We want a dancing toy robot for our autumn range. It's for children from three up, sold in a window box under our own brand and built by a contract factory, about 200,000 a year. It's a cheap toy, so every piece and every minute on the line counts. It should stand on its own feet on a smooth floor and swing its arms and legs. In every round of the dance it should also spin on the spot, at least one full turn, and then dance on. On fresh batteries a round shouldn't take longer than six seconds. It plays a tune and has lights in its eyes, chest and hands, and on its head there's a lit propeller that turns all the while.

Standing with its arms down, it has to fit a space 170 mm wide, 90 mm deep and 220 mm high, whichever way the propeller has stopped. Keep it under 350 g with batteries. It runs on ordinary AA cells (up to 14.5 mm across and 50.5 mm long) and should play for two hours on a set. One switch turns it on and off.

Children will grab it while it dances. Holding a hand, a foot or the propeller mustn't break anything or cook the motor, and a 20 N push on an arm or leg mustn't hurt it. It has to pass EN 71-1, including the 90 N pull on anything a child can get hold of. It also has to meet IEC 62115: the batteries sit behind a door that needs a tool, and the door's screw stays with the door. How you make it move, what it's made of and who supplies the parts is up to you.

The designer's answer:

## What the dance asks for

There are three motions: a propeller that never stops, limbs that swing about once in five seconds, and a spin in between. The toy must also survive being held in any of them. At 318 g with cells it weighs 3.1 N. The loads that size the parts are the child's: a 20 N push on a limb and a 90 N pull.

## Wheels to stand on, a post to spin on

To spin, the feet could have driven wheels, but then a drive must pass through two swinging hips. The toy could also stand on a turning post all the time. The sole's flat reaches 15 mm from the axis, and the cells put the centre of mass an estimated 6 mm behind it, which leaves 9 mm before it tips at rest. On two pairs of heel wheels centred 4 mm behind the seam, the rear margin is 4 + 18.6 − 6 = 16.6 mm.

So it uses both. The post's sole hangs 19.5 mm above the floor. As the legs spread on their free wheels, the body sinks until the post lands, and then the feet lift. The wheel axle is 41.2 mm from the hip, so the post lands at 49° of swing. At 60° the wheels are 7 mm up, or about 4 mm with all play taken up. A swing of 45° lowers the body only 17 mm, and the post would never land.

## One motor

A motor for each motion would simplify the gearing. But two more 130-size motors at 18 g each would use up the 32 g left below the mass limit, and each would draw a no-load current of its own from the cells. One motor therefore runs all the time, lying fore and aft in the lower head.

Its 10-tooth pinion drives two 40-tooth gears. The upper one turns the propeller through a crown gear at 8:1, or 1,125 rpm. The lower one starts a train down the spine, which turns the post at 89:1 (101 rpm) and the crank at 711:1 (12.7 rpm). A round takes 4.7 s. The post makes eight turns to one of the crank, and the feet are up for 98° of the crank, so the toy spins about twice.

At the crank the motor gives 1 mN m × 711 × 0.88⁵ = 375 N mm. Lifting takes an estimated 16.8 N at the slider with friction, × 4.5 mm = 76 N mm. That is 0.20 mN m at the motor. With both clutches slipping as well, the sum is 0.20 + 0.39 + 0.32 = 0.91 mN m. A held limb takes up to 33 N × 4.5 mm, or 0.40 instead of 0.20, and the peak of 1.11 is over the rating of 1. The propeller's clutch needs a softer spring.

## A crank that gives way

The crank moves one slider up and down by 9 mm, and slots in it drive a peg on each limb. Pegs 12.7 mm from the shoulder and 9.0 mm from the hip turn that stroke into 45° and 60°.

A rigid slot for the crank pin would be the cheapest. But a stalled motor then pushes with 1,313 / 4.5 = 292 N. On the 3 mm peg of a held leg, 1.5 mm from its root, that is about 157 MPa, and ABS yields near 42. So the pin runs between the legs of a wire hairpin, preloaded to about 200 N mm. When the feet take the weight back, each hip needs 1.55 N × 35.4 mm = 55 N mm. That makes 13.2 N at the slider and 147 N mm at the hairpin, or up to 187 with friction by estimate. If a limb is held, the hairpin opens by the whole stroke at 33 N or less, which is about 7 N at the fingertip.

Harder pushes end on lugs of the rear torso that stand in windows of the limb hubs. A 20 N push at the fingertip, 62 mm out, gives 172 N on the arm's lug, or 14 MPa.

## Clutches for propeller and post

Each crown gear turns freely on a sleeve round its spindle, and a coil spring presses it on the spindle's head. The propeller's spring gives 1.8 N and slips at about 2 mN m, a twentieth of a newton at the blade tip. The post's gives 14 N and slips at 16 mN m. The TPE sole holds about 0.6 × 3.1 N × 11.5 mm = 21 mN m, so the clutch slips before the sole does.

## Shells and small parts at this volume

At 200,000 a year all plastic pieces are injection moulded. Torso, head, limbs and gearbox each split at one fore-and-aft seam, so nearly all of them open without slides. Edges where the mould halves shut on each other lean 3°. Outer shells are ABS, with 1.8 mm walls on torso and head and 1.5 mm on the limbs. Only the rear torso is PC/ABS, which costs more, because a 90 N pull on an arm would overload ABS there. Lit pieces are blue PC. Gears, slider and wheels are acetal, which runs on steel and ABS with little wear. The spur gears are module 0.5 on 2 mm steel pins. Contacts and brushes are stamped, and the two spindles are cold headed.

The gearbox is screwed to both torso and head. This keeps the propeller's upper bearing, in the crown of the head, in line with the lower one.

## Cells, lamps and wires

Two cells give 3 V, about what a blue lamp needs with nothing left for its resistor, so there are three, crosswise in the back. The toy takes 0.55 A, more than the 0.5 A slide switch may carry. The switch therefore works a transistor on the main board. Motor and propeller lamps hang on a resettable fuse that trips by 0.9 A; a stalled motor takes about 1.1 A.

Two bronze brushes feed the propeller's lamps, one through a brass ring and one through the spindle. Eighteen 0.8 mm wires are soldered on. Those to cells, switch and hands pass through slit eyes beside the gearbox, clear of the slider. The hand wires pass through the arm hubs.

## Assembly and service

Spindles, gearbox, arms and legs are built at the bench. The rear torso takes its contacts from behind, then switch, rear head, gearbox and limbs from the front. Slider, hairpin and board follow. Face and chest close it, screwed from behind. The owner opens only the battery door. Its M2.5 screw has a 1.8 mm waist in a 2.1 mm hole, so the thread can't fall out.

## Check against the brief

- **Space:** met, within 170 × 90 × 220 mm. It is 152 mm wide and 199 mm high. The depth is 66 mm, or 78 mm with the propeller turned fore and aft.
- **Mass under 350 g:** met by estimate, 318 g.
- **Round within six seconds:** met at rated speed, 4.7 s.
- **Standing on its feet, swinging arms and legs:** met by calculation, with 16.6 mm of margin to the rear and swings of 45° and 60°.
- **One full turn:** met by estimate. It is about 2.2 turns as drawn and 1.6 with all play taken up. The clutch slips as the body gains speed, which costs up to 0.45 turns if the radius of gyration is 50 mm at most, and at least 1.1 turns are left.
- **Two hours:** to be tested; it needs 0.55 × 2 = 1.1 Ah.
- **Tune, lights, one switch, AA cells, captive door screw:** switch, cells (14.8 × 55.2 mm of room for each) and screw are met. Sound chip, the switch's transistor, fuse, chest lamp and propeller lamps aren't in the model yet and must be drawn on their boards.
- **Held limbs and propeller:** hairpin, clutches and fuse cover them once the propeller's spring is softened; to be tested on first articles.
- **20 N push:** met by calculation at the torso's lugs for a push along the swing, 14 MPa against 55. The hub windows' 1.5 mm ABS walls must be worked out; the pivots' share of it and a push from front or back are to be tested.
- **90 N pull:** met by estimate at the arms, to be tested. The shoulder pivot reaches about 27 MPa, but I estimate 43 to 46 MPa locally at the corner of the shoulder's stop and the mouth of the pivot's socket, above ABS's 42. Both belong to the rear torso, whose PC/ABS yields near 55 MPa, and 55 / 46 leaves a factor of 1.2. Before release the arms must hold 90 N in a test. Legs, propeller and post, the last two held by press fits and glue, have yet to be calculated for the same pull. The rest of EN 71-1 and IEC 62115 is to be tested too.
- **Cost:** not costed; pieces and line time must be priced before release.

Two weak spots stay open. The hairpin has only some 7% in hand over the lifting load, and fully open it works at 0.69 of its wire's strength, so more preload needs more coils and a deeper chest to hold them. On the post alone the toy tips at about 7°, or about 3° at 101 rpm, when its off-centre mass pulls outward; it needs a wider sole or cells nearer the axis. I accept that the soldered wires make repair impractical.

design.py (build123d, millimetres) builds the pieces and their assembly, and ends with product, the parts list, where each made piece names the folder of its shop programs. Its other words: bodies: what moves as one, the first standing still; joins: how the copies of a body hold; joints: a tree, each at 0 in the pose drawn; holds_by: the pair that keeps a setting, or hand, or load; stops: copies that meet at the end of a range; loops: pins that close a linkage; couples: gears, screws, belts and cables; springs: their two ends; cables: drawn only; order: each copy with the way it comes from, and how far; show: about six seconds of the product at work; along: threaded on before the wire is fixed; bends: pressed aside as the other moves; yearly: how many are made in a year; spec: the ratings, loads, sizes and flows of such a product; turn: leaves its place by turning; drives: what moves each axis; tools: tool points with their payload. Part 1 of 3:

FILE: design.py
"""X-Robot: a dancing toy. One motor turns the lit propeller, turns the post that the toy spins on, and cranks a slider that swings arms and legs."""

import math
from bisect import bisect
from functools import cache
from itertools import accumulate

from build123d import *

# Outlines are lists of corners (x, z, radius). Limbs are drawn for the robot's left side (+x), about their pivots.

FRONT, REAR = -1, 1
LEFT, RIGHT = 1, -1

# Axes
SHOULDER = (33.5, 102)
HIP = (20.5, 51.5)
HEEL = (7.5, -40.5)  # wheel axle from the hip
HEAD_Z = 145
PROPELLER_Z = 185.2
ARM_SWING, LEG_SWING = 45, 60  # the post lands at 49; with all play taken up the wheels still lift 4 mm
CRANK_THROW = 4.5
STROKE = 2 * CRANK_THROW
ARM_PEG_RISE, LEG_PEG_RISE = 0, 26  # degrees above level with the limb down

# Walls of the mouldings, and their screws
WALL, LIMB_WALL, CASE_WALL = 1.8, 1.5, 1.4
DRAFT, BOSS_DRAFT = 1, 0.6
SHUT_OFF = 3  # the lean of edges along which the halves of a mould shut on each other
CORNER_R, RIB_ROOT_R = 0.75, 0.4  # inside corners between walls, and at the roots of ribs
SCREW_D, PILOT_D, PILOT_DEPTH, CLEAR_D, WELL_D = 2.3, 1.8, 17, 2.6, 5
BOSS_D, TUBE_D, SPIGOT, SEAT_Y = 4.6, 7.4, 1, 2.6
GLUE_GAP, LEAD_IN = 0.05, 0.4
GATE_ROOM = 0.6  # for a gate's vestige

# Torso: height, half width, depth in front and depth behind
TORSO = [(35.8, 2, 1.6, 1.5), (36.9, 7.6, 6, 5.5), (39.5, 14, 11.5, 10.5), (44, 22, 17.5, 16), (50, 27.5, 22, 20), (57, 31.6, 25.5, 23), (63, 34.4, 27.5, 24.5),
         (72, 37.2, 29.3, 25.5), (85, 38.8, 29, 26), (95, 38.3, 27.2, 25), (104, 36, 24.6, 23.2), (110, 33.5, 22, 21.3), (113.6, 30.3, 19, 19), (116, 24, 13.5, 14.5)]
TORSO_FULLNESS = 2.4
TORSO_SCREWS = [(22.3, 111), (33.3, 74)]
SHOULDER_R, HIP_R = 10.3, 13.5
HUB_HALF, HUB_BOSS_D, PIVOT_D, PIVOT_BORE, PIVOT_BOSS_D = 3.8, 9.1, 5.7, 5.85, 8
PIVOT_FLATS, PIVOT_END_Y, PIVOT_SEAT_Y = 4.4, 6.8, 8.1  # the end of each cap's post is keyed in the rear shell
SLOT_HALF = HUB_HALF + 0.25
ARM_STOP, LEG_STOP, STOP_PLAY = (135, 185), (88, 114), 0.5  # degrees that each stop lug spans
STOP_ROOT_D = 10.2  # the ring that bridges a hub's stop window
SHOULDER_CAP_ANGLE, HIP_CAP_ANGLE = 22, -40
SADDLE = [(12.6, 114.1, 2), (16.6, 115.9, 1), (28, 115.9, 0), (28, 124, 0)]
SCOOP, SCOOP_Y = [(19.3, 108.2, 1.5), (19.3, 124, 0)], -4
CHEST_Z, CHEST_D, BEZEL_D, BEZEL_DEPTH, CHEST_SEAT_Y = 75.5, 28, 32.6, 0.7, -24.4
CHEST_POCKET = [(6, 54.3, 1), (6.6, 62, 0)]
CHEST_BADGE = [(-8.2, 89.6, 1.2), (8.2, 89.6, 1.2), (0, 98.8, 2)]
CHEST_STUDS, STUD_D = [(30.4, 81.6), (16.8, 62.6)], 4.4
HARNESS = [(11.3, 86.6, 0.3), (20, 96, 22), (24.2, 107, 22), (24.2, 119, 0), (20.6, 119, 0), (21.4, 106.5, 22), (18.2, 96.4, 22), (10.4, 87.6, 0.3)]
BIB = [(11.5, 101, 3), (19, 104.6, 1), (19, 112, 0)]
BIB_DIMPLE, DIMPLE_D = (11.7, 98.3), 1.6
RELIEF = 0.6
FACET, FACET_H, FACET_REACH = 2.8, 0.5, 10.2
KEEPERS = [(15, 63.5), (15.6, 88.5), (-15.6, 88.5)]  # pegs that keep the slider on the gearbox
COIL_RIB = (-18.2, -16.6, 62, 77)  # keeps the hairpin on its arbor
COIL_ROOM_D, COIL_WALL = 12.4, 1.35  # the wall is eased where the hairpin's coil comes down to it
POST_HOLE_D = 7
WEB_T, WEB_HALF = 1.2, 8.5  # the webs that brace the gearbox's two bosses

# Battery pack, door and switch
PACK, BACK_Y = [(12, 44, 8), (25, 46.5, 5), (32, 58.5, 5), (32, 110, 4)], 31.4
BAY_HALF, BAY_FLOOR_Y, BAY_WALL = 28, 13.8, 1.5
CELL_D, CELL_L, CELL_PITCH, CELL_Y = 14.3, 50.3, 14.8, 21.1  # IEC LR6 (AA), 14.5 x 50.5 at most
CELL_Z = [83.2 + k * CELL_PITCH for k in (-1, 0, 1)]
BAY_BOTTOM, BAY_TOP = CELL_Z[0] - CELL_PITCH / 2, CELL_Z[2] + CELL_PITCH / 2
DOOR_T, DOOR_LAP, DOOR_TAB_X, DOOR_TAB_W, DOOR_SCREW, DOOR_EAR_Y = 1.6, 1.3, 14, 7, (-13.3, 55.5), 27.8
DOOR_TAB_T, DOOR_TAB_L = 1.3, 1.6
DOOR_THREAD, DOOR_SCREW_L, DOOR_WAIST_D, DOOR_WAIST_L, DOOR_HOLE_D = 2.5, 8, 1.8, 4.8, 2.1  # M2.5, captive as IEC 62115 asks
INSERT_D, INSERT_L, INSERT_Y, INSERT_BOSS_D = 3.5, 4, 24.4, 6.8
DOOR_PANELS = [[(19, 88.5, 1), (23.5, 103, 1)], [(13, 72, 0.8), (13, 85.5, 0.8)]]
PLATE_T, PLATE_HALF, PLATE_H, TAG_W, TAG_L = 0.4, 6.2, 13.5, 3.4, 5.5
TAG_R, TAG_BEND = 0.4, 60  # a terminal's tag hooks behind the bay's floor and stands off it for the soldering iron
TAG_START = BAY_WALL + 0.05 - TAG_R
CELL_SPRING_D, CELL_SPRING_WIRE, CELL_SPRING_FREE = 4.8, 0.45, 8.5
CELL_SPRING_L = 2 * (BAY_HALF - PLATE_T) - CELL_L
SWITCH_Z, SWITCH_Y, SWITCH_HOLES, SWITCH_TRAVEL, LEVER_W, LEVER_L = 51, 24.5, 15, 3, 3, 5  # SS-12F15
KNOB_HALF, KNOB_FLANGE, KNOB_H, KNOB_RIB_PITCH = 2.6, 3.9, 8, 1.4

# Head, about its centre
HEAD_HALF, HEAD_R = 36.3, 32.5
EAR_X, EAR_D, EAR_HOLE_D, EAR_H = 33.9, 26.7, 19, 3.3
BROW, BROW_H = [(22.5, 16.2, 9), (22.5, 40, 0)], 0.8
CHIN, CHIN_DEPTH = [(19, -40, 0), (19, -22.4, 2)], 0.4
CROWN_PLAN, CROWN_H = [(0, -22.4, 22), (11, -19.4, 3), (13.6, 0, 30), (11, 19.4, 3), (0, 22.4, 22)], 1.4
EYE = [(28.1, 5.7, 2), (7.2, -0.3, 1.9), (17.2, -6.1, 14), (25.1, -6.4, 4.2)]
VISOR = [(8, -3, 0), (16, -8.6, 3), (26, -8.6, 3), (29.4, 7.2, 2), (8, 3, 0)]
EYE_LAMP, EYE_LAMP_Y = (19, 0), -16
HEAD_SCREWS = [(19, 18.6), (21, -15)]
HEAD_MOUNT, MOUNT_Y = (19, 4.5), 7  # where the gearbox is screwed to the head
NECK_HALF, NECK_HOLE_HALF = 12.9, 13.65  # at the seam; the hole closes in on the neck toward its groove
NECK = {FRONT: dict(depth=19.5, bottom=104, groove=(106.1, 108.1), root=17.5), REAR: dict(depth=15.9, bottom=110, groove=(112.1, 114), root=14.2)}
SPEAKER_D, SPEAKER_H, SPEAKER_Y, GRILLE_D, GRILLE_PITCH = 27, 5, 25.5, 1.8, 4.4

# Arm
UPPER_ARM = [(11.6, 7.6, 1.2), (19.4, 0.6, 16), (24.4, -7.8, 1.6), (15, -20.6, 1.6), (6, -8.6, 1.5)]
ELBOW = [(19.6, -3.5, 1.6), (28.3, -13.3, 1.6), (20.6, -25.5, 1.6), (12, -15.3, 1.6)]
FOREARM = [(27.8, -3.4, 2.8), (33.9, -17, 26), (36.2, -28.8, 1.6), (25, -34, 2), (18.2, -28.6, 8), (15.2, -22.3, 1.8)]
ARM_NECK = [(3, 5.4, 1), (13.6, 3.4, 1), (17, -2, 1), (12, -8.8, 1), (2, -7.2, 1)]
ARM_DEPTHS = dict(upper=7.6, elbow=6.2, fore=8.6)
ARM_PANELS = [[(15.4, -1.6, 1.2), (20.6, -8, 1.2), (15, -15.6, 1.2), (10, -9, 1.2)], [(27.4, -12.6, 1.2), (32, -26.6, 1.2), (25.6, -29.6, 1.2), (20.4, -23, 1.2)]]
ARM_HUB_R, ARM_PEG_D, LEG_PEG_D, PEG_Y, NOTCH_Z = 9, 4, 3, -7, -5.8
ARM_SCREWS = [(14.2, -11.6), (21.8, -20.6)]
GRIP, GRIP_D, GRIP_BORE, GRIP_L = (6.4, -3.4), 4.8, 1.8, 4  # the sleeve on the hand's wires, pinched in the arm's neck
WRIST, WRIST_ANGLE = (30.6, -31.4), 25
# the fingers are stepped, with no grooves between them
HAND = [(4.8, -0.2, 0.8), (8.2, -9.4, 3), (5.4, -14.6, 4), (-2.8, -20.8, 1.4), (-5.6, -17.2, 1.2), (-0.6, -12.4, 1.5), (-2.8, -9, 1), (-6.4, -13.8, 1.2), (-9, -11, 1.2), (-5.4, -0.2, 0.8)]
FINGER_STEP, FINGER_STEP_Y = [(0.2, -20.5, 0), (-4.3, -15.1, 0), (-8, -18, 0), (-3.5, -23.6, 0)], 2.7
KNUCKLES = [(9, -9, 0), (9, -9.9, 0), (-1.6, -12.3, 0), (-1.6, -11.4, 0)]
HAND_DEPTH, CUFF_HALF, CUFF_FLANGE, HAND_LAMP_Z = 5.5, (4.2, 3.9), 5.2, 4.6

# Leg
THIGH = [(16.8, -6, 3), (16.4, -16.9, 1.2), (-3.2, -23.6, 1.2), (-6.4, -11, 1)]
KNEE = [(15.2, -11.2, 1.5), (16.6, -25.5, 1.5), (-1.2, -32.5, 1.5), (-3.2, -17.2, 1.5)]
SHIN = [(17.6, -19.4, 1.5), (28.2, -32.2, 4), (24, -38.2, 2), (18.6, -38.2, 1), (17.6, -51.4, 8), (-3.4, -51.4, 10.4), (-2.8, -26.6, 1.5)]
LEG_NECK = [(8.6, -2, 1), (14.7, -11.8, 1), (10, -18, 1), (-2, -21.4, 1), (-4.4, -14.6, 1), (-5.6, -5, 1)]
LEG_DEPTHS = dict(thigh=12, knee=10.6, shin=21.3)
FOOT_Y = 4  # shin and foot are centred behind the seam, under the weight of the cells
LEG_HUB_R = 11
LEG_SCREWS = [(0.4, -18.2), (17.4, -27.4)]
WELL_NOTCH, WELL_NOTCH_ANGLE = [(1.9, 20.2, 1.8), (2.3, 30, 0)], 40  # where the lower well leaves the back of the shin
TOE = [(17, -50.2, -30.4, 22.9), (27, -49.9, -31.2, 22.3), (33, -49.6, -33, 20.4), (38.4, -49.3, -36.6, 16.6)]  # x, sole, top, half depth
TOE_NOTCH = [(10, -38.5, 0), (24.3, -38.5, 2), (27.7, -33.2, 3), (27.7, -25, 0), (10, -25, 0)]
ANKLE, ANKLE_R, CHEEK_Y = (15, -39.7), 8, (21.6, 23.4)
TOE_SCREW, TOE_PAD_Y, TOE_CORE_Y = (27, -43.6), 18, 13
WHEEL_D, WHEEL_W, WHEEL_Y, WHEEL_DISH, WHEEL_TREADS = 22, 3, 18.6, 2, 48

# Post
CONE_Z, CONE_D, CONE_H, CONE_HUB_D, SOLE_T = 21, 31.6, 14.2, 6.4, 1.5

# Propeller, about the plane where its halves meet
BLADE = [(0, -5.6, 0), (39, -3.6, 3), (39, 3.6, 3), (0, 5.6, 0)]
BLADE_T, DOME_R, DOME_H, TUB_H, PROPELLER_WALL = 1.8, 10.7, 13.8, 4.6, 1.3
BLADE_ROOT = [(8, 0, 0), (19, 0, 0), (19, 1.7, 0), (10.8, 2.2, 3.5), (9.2, 6.4, 0), (8, 6.4, 0)]
PIPS = [-33.5, 26.5, 33]
PEG_D, PEG_HOLE_D, PEG_SLOT_L, PEG_LOOSE_D, PEG_HOLE_DEPTH = 1.45, 1.5, 2, 1.8, 2.2  # the pegs that close the halves, one over each pip
STEM_D, STEM_L, LAMP_BOARD_Z, LAMP_BOARD_D, LAMP_BOARD_T = 7, 10.3, 2, 14, 1
SOLDER_ROOM, BOARD_LAND = 1, (4.4, 6, -0.7, 0.7)  # between the stem and the lamp board, and the two lands that keep it
NOSE_HALF, NOSE_Y, NOSE_H, BEAK_Y = 6.4, -13.5, 5, -17
RING_D, RING_WALL, RING_Z, BUSH_L, BUSH_FLANGE = 4.8, 0.2, 170.2, 7, 0.9
BUSH_Z = RING_Z - BUSH_FLANGE
RING_L = PROPELLER_Z + LAMP_BOARD_Z - RING_Z
CUP_Z = PROPELLER_Z - STEM_L - HEAD_Z - 0.3

# Gear train
MODULE, PRESSURE_ANGLE, SHIFT, THINNING = 0.5, 20, 0.3, 0.05
MOTOR_TEETH, PINION_TEETH, WHEEL_TEETH, BIG_TEETH, CROWN_TEETH = 10, 12, 40, 48, 24
WEB_SUNK, WEB_GATE_R = 0.7, 3.8  # each wheel's web lies this far behind its hub and rim, and takes the gate
FACE, COMPOUND_L, BIG_L, IDLER_L, MOTOR_PINION_L = 2.5, 6.7, 10.2, 7.8, 3.2
AXLE_D, AXLE_L, WHEEL_AXLE_L, RUNNING_BORE, TIGHT_BORE, END_PLAY = 2, 20, 40, 2.12, 1.95, 0.2
MOTOR_Z, MOTOR_Y, MOTOR_D, MOTOR_FLATS, MOTOR_L = 138, 5, 20, 15, 25  # size 130
MOTOR_SEAT_Y, MOTOR_SEAT_D = MOTOR_Y - MOTOR_L - 0.1, 13.4
PINION_HOLE_D = 5.4  # in the gearbox's floor: clears the motor's shaft and its pinion's gate
MOTOR_RPM, MOTOR_NM, MOTOR_STALL_NM, MESH_EFFICIENCY = 9000, 0.001, 0.0035, 0.88
FIRST_GAP = MODULE * (MOTOR_TEETH + WHEEL_TEETH) / 2
WHEEL_GAP = MODULE * (PINION_TEETH + WHEEL_TEETH) / 2
BIG_GAP = MODULE * (PINION_TEETH + BIG_TEETH) / 2
PINION_R = MODULE * PINION_TEETH / 2
TOP_Z = MOTOR_Z + FIRST_GAP
TRAIN_Z = [MOTOR_Z - FIRST_GAP - k * WHEEL_GAP for k in range(3)]
BIG_Z = TRAIN_Z[2] - BIG_GAP
CRANK_Z = BIG_Z - BIG_GAP
LAYER_Y = [10.3 - 3.5 * k for k in range(4)]  # rear faces of the wheels, from the motor down
CRANK_Y, IDLER_Y, CRANK_HUB_D, CRANK_PIN_D, CRANK_PIN_Y = -7.8, 0.2, 16.8, 7.7, -21.7
CROWN_TOOTH = [(5.9, 0.24, 0.55), (7.1, 0.16, 0.75)]  # radius, half thickness at the tip and at the root
CROWN_TIP, CROWN_ROOT, CROWN_WEB, CROWN_BACK, CROWN_HUB = -0.25, 0.85, 2, 3.3, 4.5  # from the pitch plane
SLEEVE_D, SLEEVE_L, COLLAR_D, COLLAR_T, JOURNAL_D, JOURNAL_L = 4.7, 8, 9, 1.3, 5.5, 2.2
CLUTCH_SPRING_D = 6.8
PROPELLER_SPRING, POST_SPRING = (0.5, 4, 8.3), (0.8, 2.5, 7.4)  # wire, coils, free length: the clutches slip at 2 and 16 mN m
CLUTCH_SPRING_L = CROWN_WEB + SLEEVE_L - CROWN_HUB
SPINDLE_D, SPINDLE_L, POST_SPINDLE_L, SPINDLE_HEAD_D, SPINDLE_HEAD_H, SPINDLE_BORE = 3, 36, 39, 6.4, 0.9, 2.96
ROTOR_PIN_D, ROTOR_BORE = 2.5, 2.46  # the propeller's spindle beyond its shoulder
SPINDLE_KNURLS, POST_SPINDLE_KNURLS = [(1.5, 10.5), (15, 21)], [(1.5, 10.5), (30.5, 38)]
PROPELLER_CROWN_Z, POST_CROWN_Z = TOP_Z + PINION_R, CRANK_Z - PINION_R

# Gearbox, slider and brushes
CASE = [(6.6, 53, 2.2), (6.6, 56.4, 0.6), (14.4, 62.8, 3), (14.4, 99, 3), (10.4, 105.7, 2), (10.4, 118, 2),
        (12.3, 121.6, 4), (12.3, 154.8, 4), (7.5, 161.4, 1), (7.5, 167, 2.2)]
CASE_Y, CASE_END = 12, 2
CASE_R, THRUST_PAD = 0.5, 0.1  # the inside corners are as round as the wheels' teeth leave room for; a pad keeps the crank's wheel off the floor
CASE_NOSE, NOSE_Y_HALF = [(4, 39.5, 1), (7.4, 43, 2), (7.4, 54, 0)], 3.6
THRUST_GAP, SHELF_T = 0.05, 1.2
NOSE_TIP_D, NOSE_TIP_Z = POST_HOLE_D - 0.3, CONE_Z + CONE_H + 0.2  # the post's lower bearing stands in the torso's hole
CASE_NOSE_SCREW, CASE_LUG, CASE_EAR, EAR_T = (4.4, 46.5), (15.2, 139), (19.5, 82), 1.6
CASE_MOUNT = (HEAD_MOUNT[0], HEAD_Z + HEAD_MOUNT[1])
WIRE_EYE, WIRE_EYE_D, WIRE_EYE_SLIT = (26, CASE_EAR[1]), 4.8, 1.1
BOARD_POST, BOARD_Y, BOARD_T, BOARD_HALF, BOARD_Z, BOARD_MID, CHEST_LAMP_Z = (9.5, 86.5), -16.5, 1.2, 13.3, (80.1, 99.5), 89.5, 83.7
SLIDER_Y, SLIDER_T, SLIDER_Z, SLIDER_IN, SLIDER_OUT, WING_Y, WING_T, SLOT_WALL = -12.2, 1.8, (57.6, 102), 14.5, 16.3, -4.3, 2, 1.7
SLIDER_CHANNEL, SLIDER_NOTCH = [(12.4, 54, 0), (12.4, 60, 0), (SLIDER_IN, 61.8, 0), (SLIDER_IN, 104, 0)], (7.8, 12.4, 54, 59.1)
YOKE_Z, HAIRPIN_X, HAIRPIN_Y, HAIRPIN_L, HAIRPIN_LUG = CRANK_Z + CRANK_THROW, -14.5, -14.85, 26, (9, 11.6)
HAIRPIN_D, HAIRPIN_R, HAIRPIN_TURNS, HAIRPIN_PITCH, HAIRPIN_PRELOAD = 1.5, 4.65, 4.5, 1.55, 33  # preload in degrees
ARBOR_Y = -22.6  # the tip of the hairpin's arbor
JOGGLE_X, JOGGLE_R, JOGGLE_ANGLE = 2.6, 2.5, 50
BRUSH_T, BRUSH_PRESS, BRUSH_X, BRUSH_PIN, BRUSH_PIN_D = 0.25, 0.6, 12.8, (1.1, -4.2), 1.4
BRUSHES = {LEFT: (164.6, RING_D / 2), RIGHT: (161, SPINDLE_D / 2)}  # height of the screw, radius that the finger rides on
BRUSH = [(0.4, -8.6, 0.5), (2.9, -8.6, 0.5), (2.9, 2.5, 1.5), (-2.6, 2.5, 0.5), (-2.6, 8, 1), (-15.2, 8, 0.5), (-15.2, 6.5, 0.5), (-4.6, 6.5, 0.5), (-4.6, 1.2, 0.5), (-2.3, -2.1, 1), (0.4, -6.6, 1)]


def sin(a):
    return math.sin(math.radians(a))


def cos(a):
    return math.cos(math.radians(a))


def crank_peg(rise, swing):
    """Where a limb's peg stands from its pivot, so that the slider's stroke gives that swing."""
    r = STROKE / (sin(rise) + sin(swing - rise))
    return (-r * cos(rise), r * sin(rise))


ARM_PEG, LEG_PEG = crank_peg(ARM_PEG_RISE, ARM_SWING), crank_peg(LEG_PEG_RISE, LEG_SWING)


# ---------------------------------------------------------------- shapes that the mouldings share


def rect(x0, x1, z0, z1, r=0):
    return [(x0, z0, r), (x1, z0, r), (x1, z1, r), (x0, z1, r)]


def flipped(corners, hand=RIGHT):
    return [(hand * x, *rest) for x, *rest in corners]


def both(half):
    """A symmetric outline from its +x half."""
    return half + [c for c in flipped(half[::-1]) if c[0]]


def pair(*points):
    return [(hand * x, z) for x, z in points for hand in (LEFT, RIGHT)]


def roundings(corners, y, inset):
    """For each corner of an outline across Y at y, drawn in by inset: where its arc starts, the corner, where its arc ends, and its turn."""
    points = [Vector(x, y, z) for x, z, _ in corners]
    count = len(points)
    sense = math.copysign(1, sum(a.X * b.Z - b.X * a.Z for a, b in zip(points, points[1:] + points[:1])))
    ways = [(b - a).normalized() for a, b in zip(points, points[1:] + points[:1])]
    inward = [Vector(-w.Z, 0, w.X) * sense for w in ways]
    points = [p + (inward[k - 1] + inward[k]) * (inset / (1 + inward[k - 1].dot(inward[k]))) for k, p in enumerate(points)]
    turns = [math.atan2(ways[k].dot(inward[k - 1]), ways[k].dot(ways[k - 1])) for k in range(count)]
    legs = [max(r - math.copysign(1, t) * inset, 0.3) * math.tan(abs(t) / 2) if r else 0 for (_, _, r), t in zip(corners, turns)]
    room = [min(1, 0.98 * (points[(k + 1) % count] - points[k]).length / max(legs[k] + legs[(k + 1) % count], 1e-9)) for k in range(count)]
    legs = [leg * min(room[k - 1], room[k]) for k, leg in enumerate(legs)]
    return [(p - ways[k - 1] * legs[k], p, p + ways[k] * legs[k], turns[k]) for k, p in enumerate(points)]


def outline(corners, y=0, inset=0):
    arcs, edges = roundings(corners, y, inset), []
    for (start, corner, end, _), (after, *_) in zip(arcs, arcs[1:] + arcs[:1]):
        if start != corner:
            edges.append(Edge.make_tangent_arc(start, (corner - start).normalized(), end))
        edges.append(Edge.make_line(end, after))
    return Wire(edges)


def prism(corners, y0, y1, draft=DRAFT, inset=0):
    """The outline from y0 to y1, narrowing by the draft (widening, if that is negative)."""
    return Solid.make_loft([outline(corners, y0, inset), outline(corners, y1, inset + abs(y1 - y0) * math.tan(math.radians(draft)))], ruled=True)


def blunted(solid, r, axis, end):
    """With the edges of its first (0) or last (-1) face along that axis rounded."""
    return solid.fillet(r, solid.faces().sort_by(axis)[end].edges())


def tub(corners, y0, y1, r, draft=DRAFT, inset=0):
    """A prism whose edges at y1 are rounded."""
    return blunted(prism(corners, y0, y1, draft, inset), r, Axis.Y, -(y1 > y0))


def rooted(solid, floor):
    """Joined to the plate that it stands on, with its root rounded."""
    joined = solid + floor
    return joined.fillet(RIB_ROOT_R, new_edges(solid, floor, combined=joined))


def column(corners, z0, z1, draft=DRAFT, inset=0):
    """A prism along Z; the corners are (x, y, radius)."""
    return prism([(x, -y, r) for x, y, r in corners], z0, z1, draft, inset).rotate(Axis.X, 90)


def rod(start, end, d, draft=0):
    start, end = Vector(start), Vector(end)
    length, plane = (end - start).length, Plane(start, z_dir=end - start)
    return Solid.make_cone(d / 2, d / 2 - length * math.tan(math.radians(draft)), length, plane) if draft else Solid.make_cylinder(d / 2, length, plane)


def peg(at, d, y0, y1, draft=BOSS_DRAFT):
    """A round of diameter d at y0 that narrows toward y1; at is (x, z)."""
    return rod((at[0], y0, at[1]), (at[0], y1, at[1]), d, draft)


def pin(at, d, y0, y1, draft=BOSS_DRAFT, lead=LEAD_IN):
    """A peg with a lead-in at its tip."""
    neck = y1 - math.copysign(lead, y1 - y0)
    return peg(at, d, y0, neck, draft) + peg(at, d - 2 * abs(neck - y0) * math.tan(math.radians(draft)), neck, y1, 45)


def mouth(at, d, y, way, lead=LEAD_IN):
    """The lead-in of a hole that starts at y and runs that way."""
    return peg(at, d + 2 * lead, y, y + way * (lead + 0.1), 45)


def post(d, z0, z1, draft=0, x=0, y=0):
    return rod((x, y, z0), (x, y, z1), d, draft)


def block(x0, x1, y0, y1, z0, z1):
    return Solid.make_box(abs(x1 - x0), abs(y1 - y0), abs(z1 - z0), Plane((min(x0, x1), min(y0, y1), min(z0, z1))))


def ball(at, r):
    return Solid.make_sphere(r, Plane((at[0], 0, at[1]), z_dir=(1, 0, 1)))


def turned(corners):
    """A solid of revolution about Z from corners (radius, z, corner radius)."""
    return Solid.revolve(Face(outline(corners)), 360, Axis.Z)


def pillow(corners, depth, edge, side, wall=0):
    """Half of a limb segment: its outline at the seam, rounding in by edge to a flat face at depth. With wall, the room inside it."""
    depth, edge, lean = depth - wall, edge - 0.8 * wall, 0.03 + 0.005 * wall
    profile = [(side * depth * s, wall + lean * depth * s + edge * bend) for s, bend in ((-0.1 if wall else 0, 0), (0.62, 0), (0.93, 0.35), (1, 1))]
    rings = [roundings(corners, *level) for level in profile]
    faces = [Face(outline(corners, *profile[k])) for k in (0, -1)]
    for k, (*_, turn) in enumerate(rings[0]):
        faces.append(Face.make_bezier_surface([ring[k][:3] for ring in rings], [[1, math.cos(turn / 2), 1]] * len(rings)))
        faces.append(Face.make_bezier_surface([(ring[k - 1][2], ring[k][0]) for ring in rings]))
    return Solid(Shell(faces))


def section(x, y0, y1, z0, z1, n, slope, side):
    """The outline across X at x: y0 to y1 wide at z = 0, z0 to z1 high; n is its fullness, slope its draft. With side, only that half, reaching past z = 0 by side's size less 1."""
    y, half, edges, mid = (y0 + y1) / 2, (y1 - y0) / 2, [], math.copysign(abs(side) - 1, -side) if side else 0
    for high in (z1 - mid, z0 - mid):
        lean = min(slope * abs(high), 0.6 * half)
        turns = [k * math.pi / 400 for k in range(401)]
        rise = [abs(math.sin(t)) ** (2 / n) if 0 < k < 400 else 0 for k, t in enumerate(turns)]
        fine = [Vector(x, y + (half - lean * r) * math.copysign(abs(math.cos(t)) ** (2 / n), math.cos(t)), mid + high * r) for t, r in zip(turns, rise)]
        run = [0, *accumulate((b - a).length for a, b in zip(fine, fine[1:]))]
        spots = [(bisect(run, s := run[-1] * k / 12) - 1, s) for k in range(1, 12)]
        points = [fine[0], *(fine[i] + (fine[i + 1] - fine[i]) * ((s - run[i]) / (run[i + 1] - run[i])) for i, s in spots), fine[-1]]
        ways = [Vector(0, -lean, way * high).normalized() * (run[-1] / 12) for way in (1, -1)]
        edges.append(Edge.make_spline(points, ways, parameters=list(range(13)), scale=False))
    return Wire([edges[side < 0], Edge.make_line((x, y0, mid), (x, y1, mid))] if side else edges)


def even(rows, count):
    """Rows at even steps, on curves that pass through the given ones and never overshoot them."""
    steps = [math.hypot(b[0] - a[0], max(abs(v - u) for u, v in zip(a[1:], b[1:]))) for a, b in zip(rows, rows[1:])]
    rates = [[(v - u) / h for u, v in zip(a, b)] for a, b, h in zip(rows, rows[1:], steps)]
    slopes = [rates[0], *([2 * p * q / (p + q) if p * q > 0 else 0 for p, q in zip(a, b)] for a, b in zip(rates, rates[1:])), rates[-1]]
    out = []
    for i in range(count):
        s, k = i * sum(steps) / (count - 1), 0
        while k < len(steps) - 1 and s > steps[k]:
            s, k = s - steps[k], k + 1
        t, h = s / steps[k], steps[k]
        out.append([(1 + 2 * t) * (1 - t) ** 2 * a + t * (1 - t) ** 2 * h * p + t * t * (3 - 2 * t) * b + t * t * (t - 1) * h * q for a, b, p, q in zip(rows[k], rows[k + 1], slopes[k], slopes[k + 1])])
    return out


def body(rows, n, at, wall=0, side=0, count=16):
    """A smooth solid along the plane's X through rows (x, y0, y1, z0, z1), drawn in by wall; a half that is drawn in reaches 0.5 past its seam."""
    rows, laid = even(rows, count), []
    for k, row in enumerate(rows):
        a, b = rows[max(k - 1, 0)], rows[min(k + 1, count - 1)]
        slopes = [(b[i] - a[i]) / (b[0] - a[0]) for i in range(1, 5)]
        rise = sum(s * way for s, way in zip(slopes, (-1, 1, -1, 1))) / 4
        shift = wall * rise / math.hypot(1, rise)
        sizes = [v + way * (wall * math.hypot(1, s) + way * s * shift) for v, s, way in zip(row[1:], slopes, (1, -1, 1, -1))]
        laid.append(at * section(row[0] + shift, *sizes, n, 0.026 * min(math.hypot(1, rise), 4), side * (1.5 if wall > 0 else 1)))
    return Solid.make_loft(laid)


def pilot(at, start=2, floor=-PILOT_DEPTH):
    """The cored hole in which a screw forms its thread."""
    return peg(at, PILOT_D + 0.1, start, floor)


def screw_bosses(points, side, reach):
    """What stands inside a shell for its screws: a boss with a pilot hole in front, a tube round the screw's well behind."""
    if side == FRONT:
        return [peg(at, BOSS_D, SPIGOT, -reach, -BOSS_DRAFT) - pilot(at) for at in points]
    return [peg(at, TUBE_D, -SPIGOT, reach, -BOSS_DRAFT) for at in points]


def spigots(points):
    return [peg(at, BOSS_D - 0.1, 0, SPIGOT, 0) - pilot(at) for at in points]


def wells(points, seat=SEAT_Y, reach=36):
    return [peg(at, WELL_D, seat, reach, -BOSS_DRAFT) for at in points]


def screw_holes(points):
    """Through a rear shell: the socket for the front shell's spigot, the clearance hole and the well for the head."""
    return [peg(at, d, -1, y, 0) for at in points for d, y in ((BOSS_D + 0.1, SPIGOT), (CLEAR_D, SEAT_Y + 1))] + wells(points)


# ---------------------------------------------------------------- torso

JOINTS = [(at, r) for point, r in ((SHOULDER, SHOULDER_R), (HIP, HIP_R)) for at in pair(point)]


@cache
def torso_body(side, wall=0):
    return body([(z, -half, half, -front, rear) for z, half, front, rear in TORSO], TORSO_FULLNESS, Plane((0, 0, 0), (0, 0, 1), (0, 1, 0)), wall, side, 24)


def neck_hole(side):
    return prism(rect(-NECK_HOLE_HALF, NECK_HOLE_HALF, NECK[side]["bottom"] - 1.7, 126), -side * 0.6, side * (NECK[side]["root"] + 0.1), SHUT_OFF, -0.03)


def collar_cuts(side, wall=0):
    """The saddle under the head and, in front, the scoop that the neck stands in; with wall, their linings."""
    cuts = [prism(both(SADDLE), -side, side * 32, -DRAFT, -wall)]
    return cuts + [prism(both(SCOOP), SCOOP_Y + wall, -32, -DRAFT, -wall)] * (side == FRONT)


def limb_slots(side):
    return [peg(at, 2 * r + 0.15, side * SLOT_HALF, -side, -SHUT_OFF) for at, r in JOINTS]


def wedge(start, end, r, y1, grow=0):
    """A sector about Y from the seam to y1, between two angles above +x."""
    rim = [(r * cos(a), r * sin(a), 0) for a in (start, (start + end) / 2, end)]
    return prism([(0, 0, 0), *rim], -0.5, y1, -BOSS_DRAFT, -grow)


def stop_lugs():
    """Each stands in a window of a limb's hub and ends its swing both ways, so that a forced limb doesn't load its peg."""
    lugs = [Pos(x, 0, z) * (wedge(*span, 1.4 * r, 30) & peg((0, 0), 2 * r, 0.3, 30, -BOSS_DRAFT)) for (x, z), span, r in ((SHOULDER, ARM_STOP, ARM_HUB_R), (HIP, LEG_STOP, LEG_HUB_R))]
    return lugs + [lug.mirror(Plane.YZ) for lug in lugs]


def stop_window(span, swing, r, wall=0):
    return wedge(span[0] - swing - STOP_PLAY, span[1] + STOP_PLAY, 1.2 * r, HUB_HALF + 0.5, wall) - peg((0, 0), STOP_ROOT_D - wall, -1, 5, BOSS_DRAFT)


def cap_places(pivot, angle):
    return [Pos(hand * pivot[0], 0, pivot[1]) * Rot(0, hand * (90 - angle) - 90, 0) for hand in (LEFT, RIGHT)]


def key_flats(play=0):
    """What the two flats leave of the end of a cap's post."""
    return prism(rect(-PIVOT_D, PIVOT_D, -PIVOT_FLATS / 2, PIVOT_FLATS / 2), HUB_HALF + 0.1, PIVOT_END_Y, BOSS_DRAFT, -play)


def key_sockets():
    """They centre the caps and set their angle, which keeps their rims clear of the slider."""
    bore = PIVOT_D - 0.1
    socket = (peg((0, 0), bore, HUB_HALF, PIVOT_END_Y) & key_flats(0.02)) + mouth((0, 0), PIVOT_FLATS + 0.4, SLOT_HALF, 1, 0.25)
    return [place * socket for place in cap_places(SHOULDER, SHOULDER_CAP_ANGLE) + cap_places(HIP, HIP_CAP_ANGLE)]


def cap_sockets():
    return [ball(at, r + 0.15) for at, r in JOINTS]


@cache
def make_torso_front():
    raised = [CHEST_BADGE, HARNESS, flipped(HARNESS)]
    with BuildPart() as shell:
        add(torso_body(FRONT))
        # badge, harness and studs stand proud; bezel, pocket, bib and dimples are sunk
        for shape in [prism(c, 1, -33, 0.55) for c in raised] + [peg(at, STUD_D, -10, -33, 0.5) for at in pair(*CHEST_STUDS)]:
            add(torso_body(FRONT, -RELIEF) & shape)
        sunk = peg((0, CHEST_Z), BEZEL_D, -15, -33, -DRAFT) + prism(both(CHEST_POCKET), -15, -33, -DRAFT)
        add(sunk - torso_body(FRONT, BEZEL_DEPTH), mode=Mode.SUBTRACT)
        for shape in [prism(both(BIB), -12, -33, -0.3), *(peg(at, DIMPLE_D, -22, -30, -DRAFT) for at in pair(BIB_DIMPLE))]:
            add(shape - torso_body(FRONT, RELIEF / 2), mode=Mode.SUBTRACT)
        # the room inside, less what stands in it
        rib_y = ARBOR_Y - 0.3
        keepers = [peg(at, 3, SLIDER_Y - SLIDER_T - 0.3, -32, -DRAFT) for at in KEEPERS] + [prism(rect(*COIL_RIB), rib_y, -32, -DRAFT)]
        lens_seat = peg((0, CHEST_Z), CHEST_D + 6, CHEST_SEAT_Y, -33, -DRAFT)
        add(torso_body(FRONT, WALL).cut(*collar_cuts(FRONT, WALL - 0.2), *screw_bosses(pair(*TORSO_SCREWS), FRONT, 24), *keepers, lens_seat), mode=Mode.SUBTRACT)
        add(torso_body(FRONT, COIL_WALL) & peg((HAIRPIN_X, YOKE_Z - STROKE), COIL_ROOM_D, HAIRPIN_Y, rib_y, DRAFT), mode=Mode.SUBTRACT)
        add(spigots(pair(*TORSO_SCREWS)))
        # openings
        for cut in [*collar_cuts(FRONT), neck_hole(FRONT), *cap_sockets(), *limb_slots(FRONT), peg((0, CHEST_Z), CHEST_D + 0.2, -20, -33, 0.6), post(POST_HOLE_D, 33, 40)]:
            add(cut, mode=Mode.SUBTRACT)
    return shell.part


def bay(wall=0):
    room = prism(rect(-BAY_HALF, BAY_HALF, BAY_BOTTOM, BAY_TOP, 0.9), BAY_FLOOR_Y - wall, BACK_Y + 1, -0.7, -wall)
    return blunted(room, CORNER_R + wall, Axis.Y, 0)


def cell_rib(z):
    rib = prism(rect(-BAY_HALF + 2.5, BAY_HALF - 2.5, z - 1.1, z + 1.1), BAY_FLOOR_Y - 0.2, BAY_FLOOR_Y + 3.4, 4)
    return rooted(rib, block(1.5 - BAY_HALF, BAY_HALF - 1.5, BAY_FLOOR_Y - 0.5, BAY_FLOOR_Y, z - 2, z + 2))


def door_outline(play=0):
    return rect(-BAY_HALF - DOOR_LAP - play, BAY_HALF + DOOR_LAP + play, BAY_BOTTOM - DOOR_LAP - play, BAY_TOP + play, 1.2)


def door_rebate(wall=0):
    return prism(door_outline(0.15), BACK_Y - DOOR_T - wall, BACK_Y + 1, 0, -wall)


def door_ear():
    (x, z), r = DOOR_SCREW, TUBE_D / 2
    return [(x - r, z - r, r), (x + r, z - r, r), (x + r, BAY_BOTTOM + 0.4, 0), (x - r, BAY_BOTTOM + 0.4, 0)]


def tab_channels():
    """The pockets for the door's tabs, cored from inside along the bay's top wall; the three sides that face the bay lean as shut-offs."""
    half, top, tip, root = DOOR_TAB_W / 2 + 0.3, BAY_TOP + DOOR_TAB_L + GATE_ROOM, BACK_Y - DOOR_T + 0.1, 11
    lean, draft = ((tip - root) * math.tan(math.radians(a)) for a in (SHUT_OFF, BOSS_DRAFT))
    ends = lambda x: [outline(rect(x - half - lean, x + half + lean, BAY_TOP - lean, top + draft), root), outline(rect(x - half, x + half, BAY_TOP, top), tip)]
    return [Solid.make_loft(ends(x), ruled=True) for x in (-DOOR_TAB_X, DOOR_TAB_X)]


def pack_room(wall):
    return tub(both(PACK), 5, BACK_Y - wall, WALL / 2, 2.5, wall) & block(-40, 40, 0, 40, 30, BAY_BOTTOM - 0.6)


def dome_rooms(wall):
    return [ball(at, r - wall) & block(-50, 50, 2, 20, 0, 130) for at, r in JOINTS]


def switch_recess(wall=0):
    return prism(rect(-5.4, 5.4, SWITCH_Z - 3.4, SWITCH_Z + 3.4, 0.8), BACK_Y - 3 - wall, BACK_Y + 1, -2, -wall)


def door_pocket(wall=0):
    return prism(door_ear(), DOOR_EAR_Y - wall, BACK_Y + 1, -DRAFT, -0.2 - wall)


@cache
def make_torso_rear():
    pivots, screws, switch_screws = [at for at, _ in JOINTS], pair(*TORSO_SCREWS), pair((SWITCH_HOLES / 2, SWITCH_Z))
    pack = prism(both(PACK), 5, BACK_Y, 2.5)
    with BuildPart() as shell:
        add(torso_body(REAR))
        add(pack.fillet(1.1, pack.faces().sort_by(Axis.Y)[-1].edges()))
        add([ball(at, r) & block(-50, 50, SLOT_HALF - 0.5, 20, 0, 130) for at, r in JOINTS])
        # the room inside, less the bay and the bosses
        room = torso_body(REAR, WALL).fuse(pack_room(WALL), *dome_rooms(WALL))
        standing = [bay(BAY_WALL), switch_recess(BAY_WALL), door_pocket(1.2), door_rebate(1.3), *stop_lugs(), *collar_cuts(REAR, WALL - 0.2), *screw_bosses(screws, REAR, 34)]
        standing += [prism(rect(x - 3, x + 3, BAY_TOP, z), BAY_FLOOR_Y - 1.2, BACK_Y, -DRAFT) for x, z in screws[:2]]
        standing += [prism(rect(x - WEB_T / 2, x + WEB_T / 2, z - WEB_HALF, z + WEB_HALF), EAR_T + 0.6, BAY_FLOOR_Y, -BOSS_DRAFT) for x, z in pair(CASE_EAR)]
        standing += [peg(at, PIVOT_BOSS_D, 1, 34, -BOSS_DRAFT) for at in pivots] + [peg(at, BOSS_D, EAR_T, BAY_FLOOR_Y, -BOSS_DRAFT) for at in pair(CASE_EAR)]
        standing += [peg(at, 4.2, SWITCH_Y, BACK_Y, -BOSS_DRAFT) for at in switch_screws]
        standing += [prism(door_ear(), INSERT_Y - INSERT_L - 1.2, BACK_Y, -BOSS_DRAFT, (TUBE_D - INSERT_BOSS_D) / 2)]
        for shape in standing:
            room -= shape
        add(room, mode=Mode.SUBTRACT)
        for cut in [*collar_cuts(REAR), neck_hole(REAR), *limb_slots(REAR), post(POST_HOLE_D, 33, 40), bay(), *tab_channels(), switch_recess(), door_pocket(), door_rebate()]:
            add(cut, mode=Mode.SUBTRACT)
        add(prism(rect(-4.6, 4.6, SWITCH_Z - KNOB_HALF - 0.25, SWITCH_Z + KNOB_HALF + 0.25, 0.4), SWITCH_Y, BACK_Y, 0), mode=Mode.SUBTRACT)
        add([(lug & block(-50, 50, 0, SLOT_HALF, 0, 130)).cut(*(peg(at, STOP_ROOT_D + 0.7, -1, 5, BOSS_DRAFT) for at in pivots)) for lug in stop_lugs()])
        # ribs between the cells, and stubs that hold the contact plates
        for z in (CELL_Z[0] + CELL_PITCH / 2, CELL_Z[1] + CELL_PITCH / 2):
            add(cell_rib(z))
        for hand, spans in ((LEFT, [(0, 0), (1, 2)]), (RIGHT, [(0, 1), (2, 2)])):
            for k in range(4):
                z = BAY_BOTTOM + k * CELL_PITCH
                add(block(hand * (BAY_HALF - 2.6), hand * (BAY_HALF + 0.3), BAY_FLOOR_Y - 0.2, BAY_FLOOR_Y + 2.3, max(z - 2.1, BAY_BOTTOM - 0.3), min(z + 2.1, BAY_TOP + 0.3)))
            for low, high in spans:
                add(block(hand * (BAY_HALF - 0.6), hand * BAY_HALF, BAY_FLOOR_Y, BAY_FLOOR_Y + 3, CELL_Z[low] - PLATE_HALF - 0.1, CELL_Z[high] + PLATE_HALF + 0.1), mode=Mode.SUBTRACT)
            for z in (CELL_Z[0], CELL_Z[2]):
                add(block(hand * (BAY_HALF - 1), hand * BAY_HALF, 11, BAY_FLOOR_Y + 0.5, z - TAG_W / 2 - 0.2, z + TAG_W / 2 + 0.2), mode=Mode.SUBTRACT)
        # screw holes
        holes = screw_holes(screws) + wells(pivots, PIVOT_SEAT_Y) + key_sockets() + [peg(at, CLEAR_D, 0, PIVOT_SEAT_Y + 1, 0) for at in pivots]
        holes += [pilot(at, 0, BAY_FLOOR_Y - 1.3) for at in pair(CASE_EAR)] + [peg(at, 1.6, SWITCH_Y - 1, BACK_Y - 1.4, 0) for at in switch_screws]
        holes += [peg(DOOR_SCREW, INSERT_D + 0.3, DOOR_EAR_Y + 0.5, INSERT_Y), peg(DOOR_SCREW, INSERT_D, INSERT_Y + 1, INSERT_Y - INSERT_L, 0), peg(DOOR_SCREW, CLEAR_D + 0.1, INSERT_Y, 18, 0)]
        for hole in holes:
            add(hole, mode=Mode.SUBTRACT)
    return shell.part


@cache
def make_battery_door():
    inner = BACK_Y - DOOR_T
    with BuildPart() as door:
        add(prism(door_outline(), inner, BACK_Y, 1))
        add([prism(door_ear(), inner, y) for y in (BACK_Y, DOOR_EAR_Y)])
        add([block(tab - DOOR_TAB_W / 2, tab + DOOR_TAB_W / 2, inner - DOOR_TAB_T, inner, BAY_TOP - 2.6, BAY_TOP + DOOR_TAB_L) for tab in (-DOOR_TAB_X, DOOR_TAB_X)])
        # two ribs keep the cells down; grooves give the thumb a grip
        for rib in (-20, 20):
            add(block(rib - 0.6, rib + 0.6, CELL_Y + CELL_D / 2 + 0.25, inner + 0.2, BAY_BOTTOM + 3, BAY_TOP - 4))
        for k in range(3):
            add(prism(rect(-7, 7, BAY_BOTTOM + 2 + 2.4 * k, BAY_BOTTOM + 3.1 + 2.4 * k, 0.4), BACK_Y - 0.35, BACK_Y + 1, 0), mode=Mode.SUBTRACT)
        add([prism(both(panel), BACK_Y - RELIEF / 2, BACK_Y + 1, -15) for panel in DOOR_PANELS], mode=Mode.SUBTRACT)
        # the screw's thread is run through this tight hole once; then its waist turns in it, and it stays with the door
        add([peg(DOOR_SCREW, WELL_D - 0.1, DOOR_EAR_Y + DOOR_T, BACK_Y + 1, 0), peg(DOOR_SCREW, DOOR_HOLE_D, 25, BACK_Y, 0)], mode=Mode.SUBTRACT)
    return door.part


def pivot_cap(r, reach):
    """The dome over a limb's hub. Its post is the limb's pivot, is keyed in the rear shell and takes the screw that retains the limb; reach is the outline that stays clear of the slider."""
    boss = PIVOT_D + 1.4
    keep = prism(both(reach), -SLOT_HALF, -r - 1, -DRAFT).rotate(Axis.Y, 90) + peg((0, 0), boss, -SLOT_HALF, -r - 1, -DRAFT)
    with BuildPart() as cap:
        add(ball((0, 0), r) & keep)
        add(ball((0, 0), r - LIMB_WALL) - peg((0, 0), boss, -SLOT_HALF + 1, -r, -DRAFT - 0.5), mode=Mode.SUBTRACT)
        add(pin((0, 0), PIVOT_D, -SLOT_HALF, PIVOT_END_Y))
        add(peg((0, 0), boss, HUB_HALF + 0.1, PIVOT_END_Y, 0) - key_flats(), mode=Mode.SUBTRACT)
        add(pilot((0, 0), PIVOT_END_Y, LIMB_WALL - r), mode=Mode.SUBTRACT)
    return cap.part


@cache
def make_shoulder_cap():
    return pivot_cap(SHOULDER_R, [(14, -2, 0), (14, 14, 0)])


@cache
def make_hip_cap():
    return pivot_cap(HIP_R, [(2, -1.4, 0), (8.8, 3.4, 1), (16, -2.2, 0), (16, 16, 0)])


@cache
def make_chest_lens():
    r, top, inside = CHEST_D / 2, 5.2, 28.5
    grid = [(FACET * cos(45) * (i + k), FACET * cos(45) * (i - k)) for i in range(-4, 5) for k in range(-4, 5)]
    facet = Rot(0, 0, 45) * column(rect(-FACET / 2, FACET / 2, -FACET / 2, FACET / 2), inside + 0.05, inside - FACET_H, 65, 0.1)
    with BuildPart() as lens:
        with BuildSketch(Plane.XZ):
            with BuildLine():
                RadiusArc((0, 6.7), (r - 0.1, 3.3), 30)
                Polyline((r - 0.1, 3.3), (r, 0), (r + 1.9, 0), (r + 1.9, -1.3), (r - 1.4, -1.3), (r - 1.55, 2.3))
                RadiusArc((0, top), (r - 1.55, 2.3), inside)
                Line((0, top), (0, 6.7))
            make_face()
        revolve(axis=Axis.Z)
        # facets on the inside scatter the lamp's light
        add([Pos(0, 0, top - inside) * Rot(math.degrees(y / inside), math.degrees(x / inside), 0) * facet for x, y in grid if math.hypot(x, y) < FACET_REACH])
    return lens.part


@cache
def make_switch_knob():
    """Slips over the lever; its flange lies behind the shell, so that it can't be pulled off. Its ribbed top stands 2 mm proud of the back."""
    with BuildPart() as knob:
        add([column(rect(-KNOB_HALF, KNOB_HALF, -KNOB_HALF, KNOB_HALF, 0.5), 0, KNOB_H), column(rect(-KNOB_HALF, KNOB_HALF, -KNOB_FLANGE, KNOB_FLANGE, 0.5), 0, 1.2)])
        add(column(rect(-LEVER_W / 2, LEVER_W / 2, -LEVER_W / 2, LEVER_W / 2), 0, 4.2, 0.6, -0.12), mode=Mode.SUBTRACT)
        add(post(LEVER_W - 0.8, 0, KNOB_H - 1.6, DRAFT), mode=Mode.SUBTRACT)
        with GridLocations(KNOB_RIB_PITCH, 1, 3, 1):
            add(column(rect(-0.4, 0.4, -4, 4), KNOB_H, KNOB_H - 0.4, 30), mode=Mode.SUBTRACT)
    return knob.part


# ---------------------------------------------------------------- head


@cache
def head_body(grow, side, half=False):
    """The head's ellipsoid, grown by so much, with a flat seat for each ear; whole, or only the half on that side."""
    a, r = HEAD_HALF + grow, HEAD_R + grow
    x = EAR_X - 0.2 + grow if grow < 0 else HEAD_HALF * 0.905
    start = math.degrees(math.acos(x / a))
    rim = r * sin(start)
    ear = [(x, rim), (x + 0.025 * rim, 0)] if grow else [(x, rim), (EAR_X - 0.25, rim - 0.2), (EAR_X + 0.1, 0)]
    line = ear + [(-u, v) for u, v in ear[::-1]]
    face = Face(Wire([Edge.make_ellipse(a, r, start_angle=start, end_angle=180 - start), *(Edge.make_line(p, q) for p, q in zip(line, line[1:]))]))
    return Solid.revolve(face.rotate(Axis.X, -90 * side if half else 90 + 90 * side), 180 if half else 360, Axis.X)

def neck_rooms(side, wall):
    """The passage for gearbox and wires; it widens again above the groove."""
    neck = NECK[side]
    room = tub(rect(-NECK_HALF, NECK_HALF, -46, -14), -side * 0.5, side * (neck["root"] - wall), CORNER_R, DRAFT, wall)
    return [room, tub(rect(-10.4, 10.4, neck["groove"][1] + 1.6 - HEAD_Z, -16, 1), side * 10, side * (neck["depth"] - wall), CORNER_R)]


def under_neck(side):
    """What lies below the neck's open foot, which rises from the seam as a shut-off."""
    foot = NECK[side]["bottom"] - HEAD_Z
    return prism(rect(-20, 20, foot - 10, foot), 0, side * 25, -SHUT_OFF)


def head_openings():
    return [column(both(CROWN_PLAN), 15, 36, 0, -0.05), *(rod((hand * 30, 0, 0), (hand * 36, 0, 0), EAR_HOLE_D) for hand in (LEFT, RIGHT))]


def head_shell(side, standing):
    neck = NECK[side]
    tube = prism(rect(-NECK_HALF, NECK_HALF, neck["bottom"] - HEAD_Z - 1, -18), 0, side * neck["depth"])
    with BuildPart() as shell:
        add(head_body(0, side, True))
        add(head_body(BROW_H, side) & prism(both(BROW), 0, side * 36))
        add(prism(both(CHIN), -side, side * 36, -DRAFT) - head_body(-CHIN_DEPTH, side), mode=Mode.SUBTRACT)
        add(tube.fillet(2.5, tube.faces().sort_by(Axis.Y)[-(side > 0)].edges().filter_by(Axis.Z)))
        add([block(-15, 15, side * neck["root"], side * (neck["depth"] + 0.1), *(z - HEAD_Z for z in neck["groove"])), under_neck(side)], mode=Mode.SUBTRACT)
        room = head_body(-WALL, side).fuse(*neck_rooms(side, LIMB_WALL))
        add(room.cut(*screw_bosses(pair(*HEAD_SCREWS), side, 30), *standing), mode=Mode.SUBTRACT)
        add(head_openings(), mode=Mode.SUBTRACT)
    return shell.part


def eye_windows():
    return [prism(flipped(EYE, hand), -14, -34, 0.6, -0.2) for hand in (LEFT, RIGHT)]


@cache
def make_head_front():
    with BuildPart() as shell:
        add(head_shell(FRONT, []))
        add(spigots(pair(*HEAD_SCREWS)))
        add(eye_windows(), mode=Mode.SUBTRACT)
        # the neck's foot is eased over the gearbox's shoulders
        add(Pos(0, 0, -HEAD_Z) * prism(both(CASE[3:5]), 1, -CASE_Y, DRAFT, -0.25), mode=Mode.SUBTRACT)
    return shell.part


@cache
def make_head_rear():
    seat = peg((0, 0), SPEAKER_D + 3, SPEAKER_Y - 3, 32, -DRAFT).cut(peg((0, 0), SPEAKER_D + 2 * GLUE_GAP, 20, SPEAKER_Y, 0), peg((0, 0), SPEAKER_D - 2.6, 20, 33, DRAFT))
    rings = [(0, 1), (GRILLE_PITCH, 6), (2 * GRILLE_PITCH, 12)]
    # two bosses, each tied to a screw tube, carry the gearbox, so that the crown patch stays in line with the propeller's spindle
    mounts = [peg(at, BOSS_D, MOUNT_Y + EAR_T, 30, -BOSS_DRAFT) for at in pair(HEAD_MOUNT)]
    mounts += [prism(rect(x - 0.45, x + 0.45, z, HEAD_SCREWS[0][1]), MOUNT_Y + 4, 30, -BOSS_DRAFT) for x, z in pair(HEAD_MOUNT)]
    with BuildPart() as shell:
        add(head_shell(REAR, [seat, *mounts]))
        add([pilot(at, MOUNT_Y + 1, MOUNT_Y + PILOT_DEPTH) for at in pair(HEAD_MOUNT)], mode=Mode.SUBTRACT)
        add(screw_holes(pair(*HEAD_SCREWS)), mode=Mode.SUBTRACT)
        add([peg((r * sin(360 * k / n), r * cos(360 * k / n)), GRILLE_D, 27, 34, 0) for r, n in rings for k in range(n)], mode=Mode.SUBTRACT)
    return shell.part


@cache
def make_eye_lens():
    """Both eyes on one plate that follows the inside of the face, with a socket for each lamp."""
    under = -WALL - GLUE_GAP
    with BuildPart() as lens:
        add((head_body(under, FRONT) & prism(both(VISOR), -8, -34, 0.6)) - head_body(under - 1.3, FRONT))
        for hand in (LEFT, RIGHT):
            eye, lamp = flipped(EYE, hand), (hand * EYE_LAMP[0], EYE_LAMP[1])
            add((head_body(0.15, FRONT) & prism(eye, -14, -34, 0.6, -0.1)) - head_body(under - 0.6, FRONT))
            add(head_body(-1.5, FRONT) & prism(eye, -14, -34, 0.6, 1.2), mode=Mode.SUBTRACT)
            add(head_body(-0.8, FRONT) & peg(lamp, 5.2, EYE_LAMP_Y, -32, -BOSS_DRAFT))
            add(head_body(-1.4, FRONT) & peg(lamp, 3.15, EYE_LAMP_Y + 1, -32), mode=Mode.SUBTRACT)
    return lens.part


@cache
def make_ear_cap():
    r, neck = EAR_D / 2, EAR_HOLE_D / 2 - 0.1
    with BuildPart() as cap:
        add(turned([(0, EAR_H, 0), (5.5, EAR_H, 36), (r - 0.1, EAR_H - 1.9, 1), (r, 0, 0), (neck, 0, 0), (neck, -2.05, 0), (neck + 1.2, -2.05, 0), (neck + 1.15, -3.25, 0),
                    (neck - 1.3, -3.25, 0), (neck - 1.45, 0.9, 0.8), (0, EAR_H - 1.6, 0)]))
    return cap.part


@cache
def make_crown_patch():
    """Fills the opening on top of the head; the floor of its cup is the slip ring's bearing. Its lugs lie between the wall and the upper screw tubes."""
    x, z = HEAD_SCREWS[0]
    plan = column(both(CROWN_PLAN), 15, 36, 0)
    with BuildPart() as patch:
        add((head_body(CROWN_H, FRONT).rotate(Axis.X, -90) & plan) - head_body(-0.4, FRONT).rotate(Axis.X, -90))
        fillet(patch.faces().sort_by(SortBy.AREA)[-2:].sort_by(Axis.Z)[-1].outer_wire().edges(), CROWN_H - BROW_H + 0.3)
        for hand in (LEFT, RIGHT):
            lug = column(flipped(rect(10.8, x + 1.2, -0.9, 0.9), hand), z + TUBE_D / 2 + 0.15, 33, -BOSS_DRAFT)
            add(lug & head_body(-WALL - 0.1, FRONT))
            add(lug & plan & head_body(0.5, FRONT))
        add(post(STEM_D + 4, HEAD_R, CUP_Z - 1.1, DRAFT))
        add([post(STEM_D + 1.2, CUP_Z, 36, -DRAFT), post(RING_D + 0.2, 26, 36)], mode=Mode.SUBTRACT)
    return patch.part


# ---------------------------------------------------------------- arms

AT_WRIST = Pos(WRIST[0], 0, WRIST[1]) * Rot(0, -WRIST_ANGLE, 0)


def hub_solids(r, neck, side, wall):
    """The disc that turns between the domes, and its neck to the limb."""
    y0, y1 = -side * 0.5 * bool(wall), side * (HUB_HALF - wall)
    return [peg((0, 0), 2 * (r - wall), y0, y1, DRAFT), prism(neck, y0, y1, DRAFT, wall)]


@cache
def arm_body(side, wall=0):
    upper = pillow(UPPER_ARM, ARM_DEPTHS["upper"], 2.6, side, wall) - peg((0, 0), 2 * (SHOULDER_R + 0.4 + wall), -side * 2, side * 12, -DRAFT)
    return upper.fuse(pillow(ELBOW, ARM_DEPTHS["elbow"], 1.9, side, wall), pillow(FOREARM, ARM_DEPTHS["fore"], 2.9, side, wall), *hub_solids(ARM_HUB_R, ARM_NECK, side, wall))


def wrist_cuts(side):
    """The opening for the hand's neck, the pocket for its flange and the seat of its lamp."""
    u, v = CUFF_HALF
    cuts = [prism(rect(-u - 0.1, u + 0.1, -1, 2.5), side * (v + 0.1), -side, -SHUT_OFF), prism(rect(-u - 0.25, u + 0.25, 1.5, 3.2), -side, side * (CUFF_FLANGE + 0.1), 0.6)]
    return [AT_WRIST * cut for cut in cuts + [post(3.2, 2.5, 8), post(3.95, HAND_LAMP_Z - 0.05, HAND_LAMP_Z + 1.05)]]


def wire_notch():
    return block(-ARM_HUB_R - 1, -4, -1, 1.05, NOTCH_Z - 1.05, NOTCH_Z + 1.05)


def hub_bore(side):
    return peg((0, 0), PIVOT_BORE, -side, side * 5, 0) + mouth((0, 0), PIVOT_BORE, min(side * HUB_HALF, 0), 1, 0.3)


def arm_shell(side):
    lamp_rib = AT_WRIST * prism(rect(-4, 4, 3.1, HAND_LAMP_Z + 2.1), -side, side * 9, -BOSS_DRAFT)
    window_walls = [stop_window(ARM_STOP, ARM_SWING, ARM_HUB_R, LIMB_WALL), prism(rect(-ARM_HUB_R, 0, NOTCH_Z + 1.2, 0), -1, HUB_HALF, -BOSS_DRAFT)] * (side == REAR)
    with BuildPart() as shell:
        add(arm_body(side))
        add(arm_body(side, LIMB_WALL).cut(*screw_bosses(ARM_SCREWS, side, 10), peg((0, 0), HUB_BOSS_D, -side, side * 5, 0), lamp_rib, *window_walls), mode=Mode.SUBTRACT)
        if side == FRONT:
            add(spigots(ARM_SCREWS))
            lug = ARM_PEG_D / 2 + 0.8
            add(prism(rect(ARM_PEG[0] - lug, -ARM_HUB_R + 1.2, ARM_PEG[1] - lug, ARM_PEG[1] + lug, 2.2), 0, -HUB_HALF))
            add(pin(ARM_PEG, ARM_PEG_D + 0.05, -HUB_HALF, PEG_Y))
            for panel, depth in zip(ARM_PANELS, (ARM_DEPTHS["upper"], ARM_DEPTHS["fore"])):
                add(prism(panel, -depth + 0.3, -depth - 1, -15), mode=Mode.SUBTRACT)
        else:
            add(screw_holes(ARM_SCREWS), mode=Mode.SUBTRACT)
            add([wire_notch(), stop_window(ARM_STOP, ARM_SWING, ARM_HUB_R)], mode=Mode.SUBTRACT)
        add([*wrist_cuts(side), hub_bore(side)], mode=Mode.SUBTRACT)
    return shell.part


def other_hand(part):
    with BuildPart() as piece:
        mirror(part, about=Plane.YZ)
    return piece.part


@cache
def make_left_arm_front():
    return arm_shell(FRONT)


@cache
def make_left_arm_rear():
    return arm_shell(REAR)


@cache
def make_right_arm_front():
    return other_hand(make_left_arm_front())


@cache
def make_right_arm_rear():
    return other_hand(make_left_arm_rear())


def palm_hollow():
    u, v = CUFF_HALF
    return column(rect(-u + 1.2, u - 1.1, -v + 1.1, v - 1.1, 0.8), 4, -7.4, DRAFT) + column(rect(0.6, u - 1.4, -v + 1.4, v - 1.4, 0.6), -7, -13, DRAFT)
